**Background**

Our contractors set packaged rooftop air conditioners on low-slope commercial roofs. The fall is rarely known before the fitters arrive, and the unit must stand level. They need an adjustable-pitch roof curb: a raised frame that carries the unit, ties it down, and frames its supply and return openings.

**Goals**

- Set level on site on any roof from flat to 1:12, falling along the unit's length or across its width.
- No welding or cutting on the roof. Two fitters with cordless drivers do the work.
- Seat at least 400 mm above the roof everywhere, for snow.
- Total mass under 95 kg.
- Works cost under €400.
- 20 years outdoors without repainting.

**Constraints**

- Volume: 500 a year of this size, in small lots among many other sizes.
- Seat: 1119.2 x 1025.5 mm inside, 25.4 mm wide. The unit's base rail hangs outside it, 1186 x 1092 mm clear inside and 70 mm below the unit's seating face. It is screwed down from below.
- Two duct openings, 355.6 mm along the length by 406.4 mm, side by side along one long side. Their outer edges lie at most 35 mm inside the seat's inner edge. Building hangers carry the ducts; only their flanges rest on the curb. Supply and return air must stay apart.
- Unit weight 2000 N. Wind gives 4 kN sideways from any direction, 450 mm above the seat, with up to 3 kN of lift.
- Anchors need a flat landing at least 60 mm wide along each side.
- Roofing up to 4 mm thick is brought up the curb and nailed all round. Its top edge must be sheltered from rain.
- We are a sheet-metal firm with welding, punching, folding, laser cutting, rolling, painting and a small wood shop. Suppliers offer pressings, castings, extrusions, hardware, rubber, foam, timber and hot-dip galvanising.

# The design

## What the slope and the wind ask for

At 1:12 the roof rises 1123/12 = 94 mm along the curb. The adjustment must take that up without steps, and the result must still carry wind.

At the lower screws of the long sides the wind acts on a lever of about 0.45 + 0.43 = 0.88 m. One long side then takes 4 x 0.88/1.03 + 2/4 = 3.9 kN. At the seat, the windward side lifts with 4 x 0.45/1.1 + (3 - 2)/2 = 2.1 kN.

## Taking up 94 mm

| Option | At the brief's limits | Verdict |
|---|---|---|
| Curb welded to a known slope | 1° of error puts the seat 20 mm out of level | loses: the fall isn't known |
| Frame on four jacking legs | leaves a wedge up to 94 mm high open under the frame | loses: roofing has nothing behind it |
| Two nested sleeves | closed at every setting | chosen |

The base sleeve is 254 mm high and the upper one 355.6 mm to the rail top. Fitted 559 mm high at the downhill end, they overlap by 254 + 355.6 - 559 = 51 mm. I want 38 mm at least. The uphill end is then 465 mm high.

The base is raked so that its corners stand plumb at 1:12. That is where the uphill overlap is deepest, 144 mm. A square base would need 144/12 = 12 mm of room there.

## Room to tilt

On flatter roofs the base leans inside the upper sleeve by up to 4.8°. With 1 mm of play a side, straight walls would jam. Each base wall is therefore upright only as far as a knee, and leans in above it: 6° on the sides, 10° on the ends. The knee is 152 mm up, but 102 mm on the uphill wall, where the sleeve comes down to 110 mm.

## Locking a setting nobody knows in advance

Slotted holes would rely on friction. Screwing sleeve to sleeve fails too: at the downhill end the lean leaves 10 mm of air behind the sleeve's edge. So a stiffener plate bridges the joint on each side and reaches the upright part of the base.

- Each plate takes 12 self-drilling screws, 6.3 mm in diameter: six into each sleeve. They drill the sleeves themselves, so any setting works.
- The lower holes have collars 3 mm high, which span the 2 mm upper wall and the 1 mm play. No packers are needed.
- A lower screw carries 3.9/6 = 0.65 kN. Bearing in the 1.5 mm plate allows 2.7 x 1.5 x 6.3 x 270/3 = 2.3 kN.
- The upper screws' points reach 15.5 mm inside the sleeve. The downhill wall lies 16.4 mm back at the lower of these rows. The base side walls are notched for the points, and the uphill wall has three 48 mm holes for them on the flattest roofs.
- The plates follow the roof, so they turn against the sleeve. They stop 4 mm short of the corners.

## Seat, hold-down and roofing edge

Four corner clips would take the lift in about 1 kN lumps and shelter nothing. I use a continuous rail that saddles the upper wall. It has a 25.4 mm seat, an outer leg 70 mm deep and a 25.4 mm ledge, which reaches 17 mm under the unit's base rail. Seven screws a side hold it to the wall's lip, at 2.1/7 = 0.3 kN each.

The lift also bends the ledge. In 1.5 mm sheet it would reach about 90 MPa even with the lift spread evenly along its 1119 mm, too near yield for what keeps the unit on the roof. So the rails are 2.5 mm thick, and 11 self-drilling screws a side, about 100 mm apart, go up through laser-cut holes into the base rail. Each takes 2100/11 = 191 N on a lever of 17.8 mm and bends a strip about 2 x 17.8 + 10.5 = 46 mm wide. That gives 191 x 17.8/(46 x 2.5²/6) = 71 MPa, half of yield.

On the squeezed tape, the unit's base rail stays 67.5 + 4.3 - 70 = 1.8 mm above the ledge. Drawing that gap shut would bend the ledge and squeeze the tape further, so the fitters stop each screw as its washer meets the ledge. One turn too many closes the gap, so this is to be tested.

Pine boards 13 x 89 mm take the roofing nails. They leave 4.9 mm behind the outer leg, which covers the roofing's edge by 30 mm.

## Two openings and an airtight top

Foam tape, 19 x 6.4 mm, runs round the seat and both openings. Of its 8.27 m, 3.88 m lies on the deck, which so carries 2000 x 3.88/8.27 = 940 N.

The tape is squeezed by about 2.1 mm. The long support behind the openings must sag less than that, or air crosses over. As a channel 44 mm wide with a 44 mm rear leg it has I = 26,600 mm⁴ and sags 1.4 mm; a 25 mm leg would sag about 6 mm. Its stress is 57,600/800 = 72 MPa, about half of the 140 MPa yield I allow for.

An angle 27 mm wide sets the ducts back from the front rail. On a cross slope the base's edge swings towards them.

## Material and processes

About 82 kg of stainless sheet at €3.50/kg would take some €290 of the €400. Hot-dipping after welding risks warping sleeves that have 1 mm of play. Pre-galvanised DX51D sheet avoids both, at the price of touching up the welds.

The sleeve walls are 2 mm thick, which holds a full 1.8 mm thread pitch. They weigh 0.72 x 4.3 m x 2 mm x 7.85 = 49 kg. At 3 mm the curb would reach about 111 kg. The rails are 2.5 mm thick and the other sheet pieces 1.5 mm.

| Pieces | Material | Process | What it asks of the shape |
|---|---|---|---|
| 4 base walls, 4 upper walls | DX51D, 2 mm | laser, two bends | inside radius 2 mm; open foot corners |
| 4 rails | DX51D, 2.5 mm | laser, three bends | mitre on the flat top only; corner relief |
| Wall angle, long support, 2 outer and 2 inner supports, 2 deck pans | DX51D, 1.5 mm | laser, one or two bends | legs long enough for the die |
| 4 stiffeners | DX51D, 1.5 mm | turret punch | 20 mm or more between collar centres |
| 4 nailers | treated pine | sawn, drilled, countersunk | grain along the length |

At 500 a year, in small lots, press dies would not pay.

Bought: 48 splice screws (6.3 x 19), 72 rail screws (5.5 x 19), of which 44 go in the box for the ledges, 20 countersunk nailer screws (4.8 x 25.4), and the tape, which the works cut into its ten strips.

## Order of assembly

1. Weld the base sleeve.
2. Weld the rails, supports and pans into the top frame, gauging the openings.
3. Stand each upper wall in its rail and then weld the corners. This way no finished sleeve has to enter a finished top frame, where it would have only 0.5 mm of play.
4. Drive the rail screws, then fit the boards.
5. On the roof, in a harness, anchor the base with its rake to the fall, lower the sleeve over it, prop it level, and screw on the stiffeners. Then lay boards across the rails that carry a person.
6. In a harness, take off the boards, lay the tape, set the unit and screw it down through the ledges from below.

## Check against the brief

| Target | Verdict |
|---|---|
| Level, 0 to 1:12 along the length | overlap met, 51 mm or more between full wall edges against the 38 mm I want; fit not shown, with only 1.9 mm from the downhill wall to a duct on a flat roof. 1° of error in that wall's lean takes 1.8 mm of it, so the tolerances have to be worked out, and the outer supports widened towards 35 mm if they need more |
| Level, 1:12 across the width | to be tested; I estimate 39 mm of overlap between full wall edges (41 mm on the long sides), 0.9 mm between the sleeves and 1.9 mm to the ducts |
| No welding or cutting on the roof | missed for the holes in the feet, which are drilled there until the anchors are settled and the laser can cut them; met for the rest, as the ledges come with their holes and the tape comes cut to length |
| Two fitters, cordless drivers | not shown; the curb's screws suit a driver, but the upper sleeve weighs over 50 kg, and how two people lift and prop it has to be worked out |
| Seat 400 mm up | met, 465 mm at the lowest |
| Under 95 kg | met, 87 kg |
| Under €400 | not costed; stock sheet, no dies and few kinds of bought part serve it, but material, hours and bought parts must be priced before release |
| 20 years | not shown; the zinc thickness on sheet and screws has yet to be specified, from the corrosion rate on site, and the touched-up welds and cut edges are to be tested |
| Seat and base rail | met; the seat is drawn 1119.2 x 1025.5 mm inside and 25.4 mm wide, and the rail screw heads leave 3 mm to the base rail |
| Openings | met; 355.6 x 406.4 mm each, 27 and 30 mm inside the seat against 35 mm at most |
| Air kept apart | to be tested at the long support's mid-span |
| 2000 N | met; 83 N a lower screw, 72 MPa in the long support |
| Wind | missed at the feet, and to be tested; the screws have margin and the ledges stay at 71 MPa, but the windward side pulls on its foot with 4 x 1.01/1.03 + (3 - 2 - 0.85)/2 = 4.0 kN. Held 15 mm from the wall's middle, the 2 mm foot reaches about 80 MPa even with that pull spread evenly along it, and single anchors bend it harder. The kind and spacing of the anchors, how near the base walls they must stand and what spreads their pull have to be worked out |
| 60 mm landing | met, 74 mm flat beside the bend |
| Roofing | met, 4.9 mm slot for 4 mm of roofing |

These weak spots stay open until the change, trial or sum named with each is done:

- The notches cut the overlap locally to about 23 mm at 1:12 along the length, and to about 1 mm on the low side at 1:12 across. There, one notch in each sleeve also line up in part and leave a gap about 7 mm wide and 24 mm high. Below the uphill wall's holes about 23 mm is left on a flat roof, and at 1:12 across one hole reaches about 8 mm below the sleeve's edge. All of these lie behind the stiffeners and the roofing, but taller stiffeners, whose upper screws sit higher and so need shallower notches and smaller holes in the base, must be worked out to close the gap and win back overlap.
- On cross slopes the fitter must shift some plates, by up to about 25 mm, and the end plates' corners stand about 2 mm past the sleeve's. They must be rounded, so as not to cut the roofing.
- On flatter roofs some collars press the end plates out by up to about 2 mm, and the plates spring to fit, which is to be tried with all their screws driven.
- On the long sides the last screw column is 215 mm from the uphill corner, against 152 mm downhill. The share of the 3.9 kN that this column takes has to be worked out.
- The 1 mm play needs accurate end walls and tight weld gaps, whose tolerances must be put on the drawings.
- The rail screw holes start 1.5 mm from the rail's top bend and stretch a little when it is folded. The screws' washers must still cover them, which needs a trial fold.
- Collars 3 mm high are a deep draw in 1.5 mm sheet and need a trial.

The deck pans are not for walking on, and that I don't accept: a fitter who steps on one, or into a duct opening or the gap between the two, could fall through the roof opening. The instructions call for boards across the rails that carry a person until the unit comes, and for a harness on whoever works there with the boards off.

The model that follows doesn't yet have the settled fixing of the feet, with its holes. Please hold the curb's release until it does and the other open points above are closed.

design.py (build123d, millimetres) builds the pieces and their assembly, and ends with product, the parts list, where each made piece names the folder of its shop programs. Its other words: bodies: what moves as one, the first standing still; joins: how the copies of a body hold; joints: a tree, each at 0 in the pose drawn; after: joints that move first; holds_by: the pair that keeps a setting, or hand, or load; order: each copy with the way it comes from, and how far; show: about six seconds of the product at work; stands: false if it is held, hung or bolted down; mounted: what a wall, door or bench holds; comes_out: pulls right out; carries: the load of its use; yearly: how many are made in a year; spec: the ratings, loads, sizes and flows of such a product; turn: leaves its place by turning.

FILE: design.py
"""Adjustable-pitch roof curb for a packaged rooftop air conditioner."""
from math import atan, cos, degrees, radians, sin, tan

from build123d import *

INCH = 25.4
LENGTH, WIDTH = 44.0625 * INCH, 40.375 * INCH  # inside the rails
HEIGHT = 14 * INCH  # the nominal height: rail top to the lower edge of the upper sleeve
SHEET = 1.5
RAIL_SHEET = 2.5  # the ledges hold the unit down
WALL = 2
CORNER = 3  # on the corners that stand out

# Hold-down rails
RAIL_TOP, SKIRT, LEDGE = INCH, 70, INCH
LEG = INCH  # turned-down edge of the rails and cross supports
RAIL_PLAY = 0.5  # on either side of the wall top; each wall goes into its rail singly, before the corners are welded
RELIEF = 2.2 * RAIL_SHEET  # where bends meet at a corner
LEDGE_ROOT = RAIL_TOP - RAIL_SHEET + RELIEF
LEDGE_SCREWS, LEDGE_SCREW_END, LEDGE_SCREW_OUT, LEDGE_HOLE = 11, 2 * INCH, 16.5, 6  # out from the skirt, under the unit's base rail
RAIL_SCREWS, RAIL_SCREW_END, RAIL_SCREW_DROP, RAIL_HOLE = 7, 3 * INCH, 9.5, 6  # over 1.5 diameters from the lip's edge

# Upper sleeve and nailers
WALL_SET = RAIL_SHEET + RAIL_PLAY + WALL  # rail's inner face to the wall's outer face
OUT_L, OUT_W = LENGTH + 2 * WALL_SET, WIDTH + 2 * WALL_SET
IN_L, IN_W = OUT_L - 2 * WALL, OUT_W - 2 * WALL
LIP = 17  # turned down from the top flange
FLANGE_OVER = 15  # the side walls' flanges run on under the rails' corners, as far as the bends
NAILER_T, NAILER_H = 13, 3.5 * INCH  # leaves 4.9 behind the skirt, where the roofing is tucked up
NAILER_DROP = 40  # below the lip and the points of the rail screws
NAILER_SCREWS, NAILER_SCREW_END, NAILER_SCREW_DROP, NAILER_HOLE = 5, 3 * INCH, 94, 5  # in the band where the roofing is nailed

# Base sleeve: raked, so that its corners stand plumb on the steepest roof. It is turned to face the fall, and the upper sleeve fits it either way round
SLOPE = 1 / 12
PITCH = degrees(atan(SLOPE))
SIN, COS = sin(radians(PITCH)), cos(radians(PITCH))
FOOT = 3 * INCH
FULL_H = 22 * INCH  # roof to rail top at the downhill end
BASE_H = 10 * INCH  # overlaps the upper sleeve by 1.5 in or more at every setting
PLAY = 1  # between the upper sleeve and the plumb part of each base wall
BASE_L, BASE_W = IN_L - 2 * PLAY, IN_W - 2 * PLAY
KNEE, UPHILL_KNEE = 6 * INCH, 4 * INCH  # above these the walls lean in, which leads the upper sleeve on and lets it tilt
SIDE_LEAN, END_LEAN = 6, 10
ROOF_Z = FOOT * SIN + BASE_L / 2 * SLOPE  # under the middle of the base
TOP_Z = FOOT * SIN + FULL_H
SWING = [-170, 0, ROOF_Z + 100]  # the point that the upper sleeve tilts about

# Stiffeners: two rows of screws in each sleeve. The side ones climb with the roof
STIFFENER_H, SPLICE_HOLE = 7 * INCH, 7
STIFFENER_LIFT = 3.75 * INCH  # above the roof
UPHILL_LIFT = 2.25 * INCH
STIFFENER_GAP = 4  # from each corner: the plates follow the roof, and so turn against the upper sleeve
SIDE_ROWS = INCH, 2 * INCH  # from either long edge
END_ROWS = 13, 33  # over three diameters apart
COLUMN_PITCH, FIRST_SPLICE = 15 * INCH, 6 * INCH  # the first splice lies 6 in at most from the downhill corner
END_COLUMNS = -COLUMN_PITCH, 0, COLUMN_PITCH
SIDE_COLUMNS = [FIRST_SPLICE - OUT_L / 2 + n * COLUMN_PITCH for n in range(3)]
COLLAR_D, COLLAR_H = SPLICE_HOLE + SHEET, WALL + PLAY  # drawn from the holes of the bottom rows: each screw pulls its collar tight on the base
NOTCH_W = 19
UPPER_NOTCH = INCH  # in the upper sleeve's edge, for the highest collar
BASE_NOTCH = 40  # in the base's edge, for the points of the top rows
POINT_HOLE, POINT_HOLE_DROP = 48, 38  # below the uphill wall's edge, for the same points on flatter roofs

# Deck
DUCT_L, DUCT_W = 14 * INCH, 16 * INCH  # supply and return openings
WALL_ANGLE_W = 27  # keeps the ducts clear of the base's edge on a roof that falls across the width
OUTER_SUPPORT_W, SUPPORT_W = 30, INCH
DECK_LIP = 16  # on the pans and the long support; deep enough to weld the cross supports to
LONG_SUPPORT_W = LONG_SUPPORT_H = 1.75 * INCH  # its web lies well back under the pan and keeps the gasket squeezed at mid-span
PAN_LEG = 38
DUCT_X = LENGTH / 2 - OUTER_SUPPORT_W - DUCT_L / 2
DUCT_Y = WALL_ANGLE_W + DUCT_W / 2 - WIDTH / 2
PAN_W = (WIDTH - WALL_ANGLE_W - DUCT_W) / 2
GASKET_W, GASKET_T = 19, 6.4  # free size; the unit squeezes it by about a third

# Self-drilling hex washer head screws to ASTM C1513: thread, pitch, length, drill point, across flats, washer, head height
SPLICE_SCREW = 6.3, 1.8, 19, 7, 9.5, 12.7, 6  # no. 14 x 3/4 in: three threads past the base wall, and short enough to miss the ducts
RAIL_SCREW = 5.5, 1.8, 19, 6, 7.9, 10.5, 5  # no. 12 x 3/4 in
NAILER_SCREW = 4.8, 1.6, INCH, 5, 9.5  # no. 10 x 1 in, countersunk to lie flush under the roofing: the last size is the head's

# Middle lines of the folded sections, as (y, z); y points out of the curb
R, S, W = RAIL_SHEET / 2, SHEET / 2, WALL / 2
RAIL = [(R, -LEG), (R, -R), (RAIL_TOP - R, -R), (RAIL_TOP - R, R - SKIRT), (RAIL_TOP + LEDGE, R - SKIRT)]
LIP_Y = RAIL_TOP - RAIL_SHEET - RAIL_PLAY - W - WALL_SET
UPPER_WALL = [(-W, -HEIGHT), (-W, -RAIL_SHEET - W), (LIP_Y, -RAIL_SHEET - W), (LIP_Y, -RAIL_SHEET - LIP)]
WALL_ANGLE = [(-S, -LEG), (-S, -S), (-WALL_ANGLE_W, -S)]
OUTER_SUPPORT = [(-S, -LEG), (-S, -S), (-OUTER_SUPPORT_W, -S)]
INNER_SUPPORT = [(S - SUPPORT_W / 2, -LEG), (S - SUPPORT_W / 2, -S), (SUPPORT_W / 2 - S, -S), (SUPPORT_W / 2 - S, -LEG)]
LONG_SUPPORT = [(S, -DECK_LIP), (S, -S), (LONG_SUPPORT_W - S, -S), (LONG_SUPPORT_W - S, -LONG_SUPPORT_H)]
DECK_PAN = [(S, -PAN_LEG), (S, -S), (PAN_W - S, -S), (PAN_W - S, -DECK_LIP)]


def base_section(knee, lean, fall=0):
    """fall: the angle by which the foot drops away from the wall."""
    heel = Vector(-W, W * tan(radians(45 + fall / 2)))
    toe = heel + Vector(FOOT + W, 0).rotate(Axis.Z, -fall)
    return [(-W - (BASE_H - knee) * tan(radians(lean)), BASE_H), (-W, knee), (heel.X, heel.Y), (toe.X, toe.Y)]


BASE_SIDE = base_section(KNEE, SIDE_LEAN)
BASE_DOWNHILL, BASE_UPHILL = base_section(KNEE, END_LEAN, PITCH), base_section(UPHILL_KNEE, END_LEAN, -PITCH)


def folded(section, thickness, length):
    """A length of folded sheet along x; the inside radius is one thickness."""
    with BuildPart() as sheet:
        with BuildSketch(Plane.YZ):
            with BuildLine():
                FilletPolyline(section, radius=1.5 * thickness)
            trace(line_width=thickness)
        extrude(amount=length / 2, both=True)
    return sheet.part


def screw_row(length, count, end, drop):
    pitch = (length - 2 * end) / (count - 1)
    return [(end - length / 2 + i * pitch, -drop) for i in range(count)]


def rail_screws(length):
    return screw_row(length, RAIL_SCREWS, RAIL_SCREW_END, RAIL_SCREW_DROP)


def ledge_screws(length):
    return screw_row(length, LEDGE_SCREWS, LEDGE_SCREW_END, -RAIL_TOP - LEDGE_SCREW_OUT)


def nailer_screws(length):
    return screw_row(length, NAILER_SCREWS, NAILER_SCREW_END, NAILER_SCREW_DROP)


def splice(columns, rows, slope=0):
    """A stiffener's top and bottom holes, from the middle of its lower edge."""
    return [[(x, z + x * slope) for x in columns for z in heights] for heights in ([STIFFENER_H - z for z in rows], rows)]


FRONT_SPLICE, END_SPLICE = splice(SIDE_COLUMNS, SIDE_ROWS, SLOPE), splice(END_COLUMNS, END_ROWS)


def outer_corners(builder):
    """The two short edges at the tip of a foot or ledge."""
    return builder.faces().sort_by(Axis.Y)[-1].edges().sort_by(SortBy.LENGTH)[:2]


def raked_edge(x, knee, lean):
    """A side wall's end, from the foot up: plumb as far as the end wall's knee, then leaning with it."""
    heel = 2 * WALL
    top = x + knee * SIN + (BASE_H + WALL - knee * COS) * tan(radians(PITCH + lean))
    return [(x + heel * SLOPE, 0), (x + heel * SLOPE, heel), (x + knee * SIN, knee * COS), (top, BASE_H + WALL)]


def make_base_side_wall_back():
    end = BASE_L / 2 / COS
    notch_z = BASE_H - BASE_NOTCH
    with BuildPart() as wall:
        add(folded(BASE_SIDE, WALL, BASE_L + 2 * FOOT))
        with BuildSketch(Plane.XZ):
            Polygon(*raked_edge(end, UPHILL_KNEE, -END_LEAN), *reversed(raked_edge(-end, KNEE, END_LEAN)), align=None)
            with Locations([(x / COS + (notch_z + BASE_NOTCH / 2) * SLOPE, notch_z) for x in SIDE_COLUMNS]):
                Rectangle(NOTCH_W, 2 * BASE_NOTCH, align=(Align.CENTER, Align.MIN), mode=Mode.SUBTRACT)
        extrude(amount=2 * FOOT, both=True, mode=Mode.INTERSECT)
        fillet(outer_corners(wall), CORNER)
    return wall.part


def make_base_side_wall_front():
    return mirror(make_base_side_wall_back(), Plane.YZ)


def base_end_wall(section):
    """Between the side walls; it narrows where they lean in, from a little below their knee to leave a weld gap."""
    end, knee, top = BASE_W / 2 - WALL, KNEE - 1.5 * WALL, BASE_H + WALL
    half = [(end, -FOOT), (end, knee), (end - (top - knee) * tan(radians(SIDE_LEAN)), top)]
    with BuildPart() as wall:
        add(folded(section, WALL, BASE_W))
        with BuildSketch(Plane.XZ):
            Polygon(*half, *[(-x, z) for x, z in reversed(half)], align=None)
        extrude(amount=2 * FOOT, both=True, mode=Mode.INTERSECT)
        fillet(outer_corners(wall), CORNER)
    return wall.part


def make_base_end_wall_downhill():
    return base_end_wall(BASE_DOWNHILL)


def make_base_end_wall_uphill():
    top_edge = Pos(0, *BASE_UPHILL[0]) * Rot(END_LEAN, 0, 0)
    with BuildPart() as wall:
        add(base_end_wall(BASE_UPHILL))
        with Locations([top_edge * Pos(x, 0, -POINT_HOLE_DROP) * Rot(90, 0, 0) for x in END_COLUMNS]):
            Hole(POINT_HOLE / 2, depth=WALL)
    return wall.part


def make_upper_side_wall():
    with BuildPart() as wall:
        add(folded(UPPER_WALL, WALL, OUT_L + 2 * FLANGE_OVER))
        with GridLocations(OUT_L + FLANGE_OVER, 0, 2, 1):
            Box(FLANGE_OVER, 3 * WALL, 2 * HEIGHT, mode=Mode.SUBTRACT)
        with Locations((-SIDE_COLUMNS[-1], 0, -HEIGHT), (SIDE_COLUMNS[-1], 0, -HEIGHT)):
            Box(NOTCH_W, 3 * WALL, 2 * UPPER_NOTCH, mode=Mode.SUBTRACT)
    return wall.part


def make_upper_end_wall():
    return folded(UPPER_WALL, WALL, IN_W)


def nailer(length, wall_length):
    with BuildPart() as board:
        with BuildSketch(Plane.XZ):
            with Locations((0, -NAILER_DROP - NAILER_H / 2)):
                Rectangle(length, NAILER_H)
        extrude(amount=-NAILER_T)
        with Locations([Pos(x, NAILER_T, z) * Rot(-90, 0, 0) for x, z in nailer_screws(wall_length)]):
            CounterSinkHole(NAILER_HOLE / 2, NAILER_SCREW[-1] / 2, counter_sink_angle=90)
    return board.part


def make_side_nailer():
    return nailer(OUT_L, OUT_L)


def make_end_nailer():
    return nailer(OUT_W + 2 * NAILER_T, OUT_W)


def rail(length, skirt_over, ledge_over):
    """Mitred on top; skirt and ledge run so far past the inner corner."""
    end, mitre = length / 2, RAIL_TOP - RELIEF
    half = [(end, 0), (end, RELIEF), (end + RELIEF, RELIEF), (end + mitre, mitre), (end + skirt_over, mitre),
            (end + skirt_over, LEDGE_ROOT), (end + ledge_over, LEDGE_ROOT), (end + ledge_over, RAIL_TOP + LEDGE)]
    with BuildPart() as rail:
        add(folded(RAIL, RAIL_SHEET, length + 2 * ledge_over))
        with BuildSketch():
            Polygon(*half, *[(-x, y) for x, y in reversed(half)], align=None)
        extrude(amount=-SKIRT, mode=Mode.INTERSECT)
        with Locations((end + RAIL_TOP, RAIL_TOP), (-end - RAIL_TOP, RAIL_TOP)):
            Box(2 * RELIEF, 2 * RELIEF, 2 * RELIEF, mode=Mode.SUBTRACT)
        with BuildSketch(Plane.XZ.offset(-RAIL_TOP)):
            with Locations(rail_screws(length)):
                Circle(RAIL_HOLE / 2)
        extrude(amount=RAIL_SHEET, mode=Mode.SUBTRACT)
        with BuildSketch(Plane.XY.offset(-SKIRT)):
            with Locations(ledge_screws(length)):
                Circle(LEDGE_HOLE / 2)
        extrude(amount=RAIL_SHEET, mode=Mode.SUBTRACT)
    return rail.part


def make_side_rail():
    return rail(LENGTH, RAIL_TOP - RAIL_SHEET, LEDGE_ROOT)


def make_end_rail():
    with BuildPart() as end_rail:
        add(rail(WIDTH, RAIL_TOP, RAIL_TOP + LEDGE))
        fillet(outer_corners(end_rail), CORNER)
    return end_rail.part


def make_wall_angle():
    return folded(WALL_ANGLE, SHEET, LENGTH)


def make_long_support():
    return folded(LONG_SUPPORT, SHEET, LENGTH)


def make_outer_support():
    return folded(OUTER_SUPPORT, SHEET, DUCT_W)


def make_inner_support():
    tuck = WALL_ANGLE_W - SHEET  # its legs run on under the wall angle
    with BuildPart() as support:
        with Locations((-tuck / 2, 0)):
            add(folded(INNER_SUPPORT, SHEET, DUCT_W + tuck))
        with Locations((-DUCT_W / 2 - tuck, 0)):
            Box(2 * tuck, SUPPORT_W, 2 * RELIEF, mode=Mode.SUBTRACT)
    return support.part


def make_deck_pan():
    return folded(DECK_PAN, SHEET, LENGTH)


def stiffener(length, top_holes, bottom_holes, slope=0):
    """Seen from outside; the collars point into the curb, along -z."""
    x, rise = length / 2, length / 2 * slope
    top = x - STIFFENER_H * slope / (1 + slope ** 2)  # the uphill end is cut square, to stay behind the corner on a flat roof
    with BuildPart() as plate:
        with BuildSketch():
            Polygon((-x, -rise), (x, rise), (top, top * slope + STIFFENER_H), (-x, STIFFENER_H - rise), align=None)
        extrude(amount=SHEET)
        with BuildSketch():
            with Locations(bottom_holes):
                Circle(COLLAR_D / 2)
        extrude(amount=-COLLAR_H)
        with Locations(top_holes + bottom_holes):
            Hole(SPLICE_HOLE / 2)
    return plate.part


def make_side_stiffener_front():
    return stiffener(OUT_L - 2 * STIFFENER_GAP, *FRONT_SPLICE, SLOPE)


def make_side_stiffener_back():
    return mirror(make_side_stiffener_front(), Plane.YZ)


def make_end_stiffener():
    return stiffener(OUT_W - 2 * STIFFENER_GAP, *END_SPLICE)


def make_gasket(length, mitre=0):
    """A strip of tape; length is its inner edge."""
    x = length / 2
    with BuildPart() as tape:
        with BuildSketch():
            Polygon((-x, 0), (x, 0), (x + mitre, GASKET_W), (-x - mitre, GASKET_W), align=None)
        extrude(amount=GASKET_T)
    return tape.part


def make_drilling_screw(d, pitch, length, point, flats, washer, head):
    r, drill = d / 2, (d - 1) / 2
    with BuildPart() as screw:
        with BuildSketch(Plane.XZ):
            Polygon((0, -length), (drill, drill / 2 - length), (drill, point - length), (r, point - length), (r, 0),
                    (washer / 2, 0), (washer / 2, head / 5), (0, head / 5), align=None)
        revolve(axis=Axis.Z)
        with BuildSketch():
            RegularPolygon(flats / 2, 6, major_radius=False)
        extrude(amount=head)
    return screw.part


def make_nailer_screw(d, pitch, length, point, head):
    r, drill = d / 2, (d - 1) / 2
    with BuildPart() as screw:
        with BuildSketch(Plane.XZ):
            Polygon((0, -length), (drill, drill / 2 - length), (drill, point - length), (r, point - length), (r, r - head / 2),
                    (head / 2, 0), (0, 0), align=None)
        revolve(axis=Axis.Z)
    return screw.part


def sides(width, x=0, y=0, z=TOP_Z):
    """Front and back of a rectangle."""
    return [Pos(x, y, z) * Rot(0, 0, a) * Pos(0, width / 2) for a in (180, 0)]


def ends(length, x=0, y=0, z=TOP_Z):
    """Its downhill and uphill ends."""
    return [Pos(x, y, z) * Rot(0, 0, a) * Pos(0, length / 2) for a in (90, 270)]


ROOF = Pos(0, 0, ROOF_Z) * Rot(0, -PITCH, 0)
RISES = 0, 0, -BASE_L / 2 * SLOPE, BASE_L / 2 * SLOPE  # of the roof at the middle of the front, back, downhill and uphill wall
BASE_PLACES = [ROOF * at for at in sides(BASE_W, z=0)] + [Pos(0, 0, rise) * at for at, rise in zip(ends(BASE_L, z=ROOF_Z), RISES[2:])]
LIFTS = STIFFENER_LIFT, STIFFENER_LIFT, STIFFENER_LIFT, UPHILL_LIFT
STIFFENERS = [at * Pos(0, 0, rise + lift) * Rot(90, 180, 0)  # z points out of the curb
              for at, rise, lift in zip(sides(OUT_W, z=ROOF_Z) + ends(OUT_L, z=ROOF_Z), RISES, LIFTS)]
HOLES = FRONT_SPLICE, [[(-x, y) for x, y in rows] for rows in FRONT_SPLICE], END_SPLICE, END_SPLICE
TOP_PLACES, BOTTOM_PLACES = ([at * Pos(x, y, SHEET) for at, holes in zip(STIFFENERS, HOLES) for x, y in holes[n]] for n in (0, 1))

if __name__ == "__main__":
    upper_side, upper_end = make_upper_side_wall(), make_upper_end_wall()
    side_nailer, end_nailer = make_side_nailer(), make_end_nailer()
    side_rail, end_rail = make_side_rail(), make_end_rail()
    outer_support, inner_support, pan = make_outer_support(), make_inner_support(), make_deck_pan()
    end_stiffener = make_end_stiffener()
    splice_screw, rail_screw = make_drilling_screw(*SPLICE_SCREW), make_drilling_screw(*RAIL_SCREW)
    nailer_screw = make_nailer_screw(*NAILER_SCREW)
    seal_l, seal_w = LENGTH + RAIL_TOP - GASKET_W, WIDTH + RAIL_TOP - GASKET_W
    side_gasket, end_gasket = make_gasket(seal_l, GASKET_W), make_gasket(seal_w, GASKET_W)
    long_gasket, cross_gasket = make_gasket(seal_l), make_gasket(DUCT_W)
    rails = [(at, LENGTH) for at in sides(WIDTH)] + [(at, WIDTH) for at in ends(LENGTH)]
    walls = [(at, OUT_L) for at in sides(OUT_W)] + [(at, OUT_W) for at in ends(OUT_L)]
    inner_x = DUCT_X - DUCT_L / 2 - SUPPORT_W / 2

    assembly = Compound(children=[
        BASE_PLACES[0] * make_base_side_wall_front(),  # Base side wall front-1
        BASE_PLACES[1] * make_base_side_wall_back(),  # Base side wall back-1
        BASE_PLACES[2] * make_base_end_wall_downhill(),  # Base end wall downhill-1
        BASE_PLACES[3] * make_base_end_wall_uphill(),  # Base end wall uphill-1
        *[at * upper_side for at in sides(OUT_W)],  # Upper side wall
        *[at * upper_end for at in ends(OUT_L)],  # Upper end wall
        *[at * side_nailer for at in sides(OUT_W)],  # Side nailer
        *[at * end_nailer for at in ends(OUT_L)],  # End nailer
        *[at * side_rail for at in sides(WIDTH)],  # Side rail
        *[at * end_rail for at in ends(LENGTH)],  # End rail
        sides(WIDTH)[0] * make_wall_angle(),  # Wall angle-1
        Pos(0, DUCT_Y + DUCT_W / 2 + SHEET, TOP_Z - SHEET) * make_long_support(),  # Long support-1
        *[at * outer_support for at in ends(LENGTH, y=DUCT_Y)],  # Outer support
        *[Pos(x, DUCT_Y, TOP_Z) * Rot(0, 0, 90) * inner_support for x in (-inner_x, inner_x)],  # Inner support
        *[at * pan for at in sides(0, y=DUCT_Y + DUCT_W / 2 + PAN_W)],  # Deck pan
        STIFFENERS[0] * make_side_stiffener_front(),  # Side stiffener front-1
        STIFFENERS[1] * make_side_stiffener_back(),  # Side stiffener back-1
        *[at * end_stiffener for at in STIFFENERS[2:]],  # End stiffener
        *[at * splice_screw for at in TOP_PLACES + BOTTOM_PLACES],  # Splice screw
        *[at * Pos(x, RAIL_TOP, z) * Rot(-90, 0, 0) * rail_screw for at, span in rails for x, z in rail_screws(span)],  # Rail screw
        *[at * Pos(x, NAILER_T, z) * Rot(-90, 0, 0) * nailer_screw for at, span in walls for x, z in nailer_screws(span)],  # Nailer screw
        *[at * side_gasket for at in sides(seal_w)],  # Side gasket
        *[at * end_gasket for at in ends(seal_l)],  # End gasket
        *[at * long_gasket for at in sides(DUCT_W, y=DUCT_Y)],  # Long gasket
        *[at * cross_gasket for x in (-DUCT_X, DUCT_X) for at in ends(DUCT_L, x, DUCT_Y)],  # Cross gasket
    ])


def copies(name, count):
    return [f"{name}-{n + 1}" for n in range(count)]


def around(side, end):
    """Front, back, downhill and uphill copy."""
    return copies(side, 2) + copies(end, 2)


def by_side(names):
    count = len(names) // 4
    return [names[n * count:(n + 1) * count] for n in range(4)]


def welds(these, those):
    return [[a, b, "weld"] for a in these for b in those]


def put(names, way, travel):
    return {"put": names, "from": way, "travel": travel}


def made(name, material="galvanised steel DX51D", finish="zinc steel"):
    return {"folder": name.lower().replace(" ", "_"), "material": material, "finish": finish}


def drilling_screw(name, d, pitch, length, point, *head):
    # the holes that these screws drill in sleeves and lips are left out of those pieces
    return {"bought": f"self-drilling {name}, ASTM C1513", "material": "hardened steel", "finish": "zinc steel",
            "threads": [{"male": True, "d": d, "pitch": -pitch, "from": [0, 0, 0], "to": [0, 0, point - length]}]}


TAPE = {"bought": "self-adhesive closed-cell foam tape 19 x 6.4, soft grade (10 kPa at 25% squeeze)", "material": "foam", "finish": "grey foam"}
BASE = ["Base side wall front-1", "Base side wall back-1", "Base end wall downhill-1", "Base end wall uphill-1"]
PLATES = ["Side stiffener front-1", "Side stiffener back-1", *copies("End stiffener", 2)]
WALLS, NAILERS = around("Upper side wall", "Upper end wall"), around("Side nailer", "End nailer")
RAILS, SEAT = around("Side rail", "End rail"), around("Side gasket", "End gasket")
BEARERS, PANS = ["Wall angle-1", "Long support-1"], copies("Deck pan", 2)
CROSS = ["Outer support-1", "Inner support-1", "Inner support-2", "Outer support-2"]

GASKETS = dict(zip(SEAT + copies("Long gasket", 2) + copies("Cross gasket", 4), RAILS + ["Wall angle-1", "Deck pan-1"] + CROSS))
SCREWS = copies("Splice screw", len(TOP_PLACES + BOTTOM_PLACES))
TOP_ROWS, BOTTOM_ROWS = SCREWS[:len(TOP_PLACES)], SCREWS[len(TOP_PLACES):]
SPLICES = [top + bottom for top, bottom in zip(by_side(TOP_ROWS), by_side(BOTTOM_ROWS))]
RAIL_ROWS, NAILER_ROWS = by_side(copies("Rail screw", 4 * RAIL_SCREWS)), by_side(copies("Nailer screw", 4 * NAILER_SCREWS))

UP, DOWN = [0, 0, 1], [0, 0, -1]
OUT = FRONT, BACK, DOWNHILL, UPHILL = [0, -1, 0], [0, 1, 0], [-1, 0, 0], [1, 0, 0]
UNSCREW_TOP, UNSCREW_BOTTOM, TAKE_OFF = 95 * 360, 70 * 360, 80
SCREWS_OUT = {name.lower(): UNSCREW_TOP if name in TOP_ROWS else UNSCREW_BOTTOM for name in SCREWS}
PLATES_OFF = {name.lower(): TAKE_OFF for name in PLATES}

product = {
    "name": "Adjustable-pitch roof curb",
    "yearly": 500,
    "pieces": {
        **{name: made(name) for name in (
            "Base side wall front", "Base side wall back", "Base end wall downhill", "Base end wall uphill", "Upper side wall", "Upper end wall",
            "Side rail", "End rail", "Wall angle", "Long support", "Outer support", "Inner support", "Deck pan",
            "Side stiffener front", "Side stiffener back", "End stiffener")},
        **{name: made(name, "pine", "pine") for name in ("Side nailer", "End nailer")},  # borate-treated board
        "Splice screw": drilling_screw("hex washer head screw #14-14 x 3/4", *SPLICE_SCREW),
        "Rail screw": drilling_screw("hex washer head screw #12-14 x 3/4", *RAIL_SCREW),
        "Nailer screw": drilling_screw("Phillips countersunk screw #10-16 x 1", *NAILER_SCREW),
        **{name: TAPE for name in ("Side gasket", "End gasket", "Long gasket", "Cross gasket")}},  # one roll, cut in the works
    "bodies": {
        "base": BASE,
        "upper sleeve": [*WALLS, *NAILERS, *RAILS, *BEARERS, *CROSS, *PANS, *GASKETS, *sum(RAIL_ROWS + NAILER_ROWS, [])],
        **{name.lower(): [name] for name in PLATES + SCREWS}},
    "joins": [
        # MIG: sleeve corners and seams across the gasket are closed and dressed flush, the rest stitched; all are touched up with zinc-rich paint
        *welds(BASE[:2], BASE[2:]), *welds(WALLS[:2], WALLS[2:]), *welds(RAILS[:2] + BEARERS + PANS, RAILS[2:]),
        *welds(["Wall angle-1", "Deck pan-1"], CROSS), ["Long support-1", "Deck pan-1", "weld"],
        *welds(["Deck pan-2"], ["Deck pan-1", "Side rail-2"]),
        ["Wall angle-1", "Side rail-1", "weld"], ["Outer support-1", "End rail-1", "weld"], ["Outer support-2", "End rail-2", "weld"],
        *[[tape, face, "glue"] for tape, face in GASKETS.items()]],  # the tape's own adhesive
    "joints": [
        # The pitch is set once, on site, with the stiffeners off: tilt is along the length, lean across it. There is no pivot: the upper sleeve
        # is free to slide and lift off, the fitter props it level with 1.5 in of overlap or more, and the splice screws hold it in shear
        # For a roof that falls the other way, the base is turned end for end. The turn is only the play between the sleeves
        {"name": "pitch", "type": "ball", "on": "base", "moves": "upper sleeve", "at": SWING, "axis": UP,
         "range": {"tilt": [-PITCH, 0], "lean": [-PITCH, PITCH], "turn": [-0.2, 0.2]},
         "after": SCREWS_OUT | PLATES_OFF | {"pitch.tilt": -PITCH}, "holds_by": [PLATES[0], WALLS[0]]},
        # A stiffener has no guide: unscrewed, it is taken away by hand
        *[{"name": plate.lower(), "type": "slide", "on": "base", "moves": plate.lower(), "at": at.position, "axis": way,
           "range": [0, TAKE_OFF], "comes_out": True, "after": {name.lower(): SCREWS_OUT[name.lower()] for name in screws},
           "holds_by": [plate, wall]}
          for plate, wall, at, way, screws in zip(PLATES, WALLS, STIFFENERS, OUT, SPLICES)],
        *[{"name": name.lower(), "type": "screw", "on": "upper sleeve" if name in TOP_ROWS else "base", "moves": name.lower(),
           "at": at.position, "axis": Plane(at).z_dir, "pitch": SPLICE_SCREW[1], "range": [0, SCREWS_OUT[name.lower()]], "comes_out": True}
          for name, at in zip(SCREWS, TOP_PLACES + BOTTOM_PLACES)]],
    "order": [  # each weldment is closed from outside in its jig, so that no piece has to enter an exact gap
        {"put": BASE[2:]}, put(BASE[:1], FRONT, 100), put(BASE[1:2], BACK, 100),
        {"group": "upper sleeve", "steps": [  # the top frame is the jig for the walls, and the wood goes on after all welding
            {"put": RAILS[:1]}, put(BEARERS[:1], BACK, 50), put(CROSS, BACK, 50), put(PANS[:1], BACK, 50), put(BEARERS[1:], DOWN, 80),
            put(PANS[1:], BACK, 50), put(RAILS[1:2], BACK, 50), put(RAILS[2:3], DOWNHILL, 80), put(RAILS[3:], UPHILL, 80),
            put(WALLS[2:], DOWN, 80), put(WALLS[:2], DOWN, HEIGHT), *[put(screws, way, 50) for screws, way in zip(RAIL_ROWS, OUT)],
            *[put([name], DOWN, HEIGHT) for name in NAILERS], *[put(screws, way, 70) for screws, way in zip(NAILER_ROWS, OUT)]]},
        put(["@upper sleeve"], UP, 300),
        *[put([plate], way, 90) for plate, way in zip(PLATES, OUT)],
        *[put(screws, way, 40) for screws, way in zip(SPLICES, OUT)],
        *[put([tape], UP, 10) for tape in GASKETS]],
    "show": [
        {"move": SCREWS_OUT, "seconds": 0.8}, {"move": PLATES_OFF, "seconds": 0.5},
        *[{"move": {"pitch.tilt": tilt, "pitch.lean": lean}, "seconds": 0.9} for tilt, lean in ((-PITCH, 0), (-PITCH, PITCH), (-PITCH, 0), (0, 0))],
        {"move": dict.fromkeys(PLATES_OFF, 0), "seconds": 0.5}, {"move": dict.fromkeys(SCREWS_OUT, 0), "seconds": 0.8}],
    "carries": [{"on": RAILS, "newtons": 2000},  # a unit of 450 lb
                {"on": ["Wall angle-1", "Deck pan-1", *CROSS], "newtons": 940}],  # the share of it that the gasket puts round the ducts
    "stands": False,
    "mounted": BASE,  # the feet are anchored to the sloping roof, through holes drilled on site; 44 more rail screws, left out like the unit, hold it to the ledges
    "spec": {"grams": 87000},
}
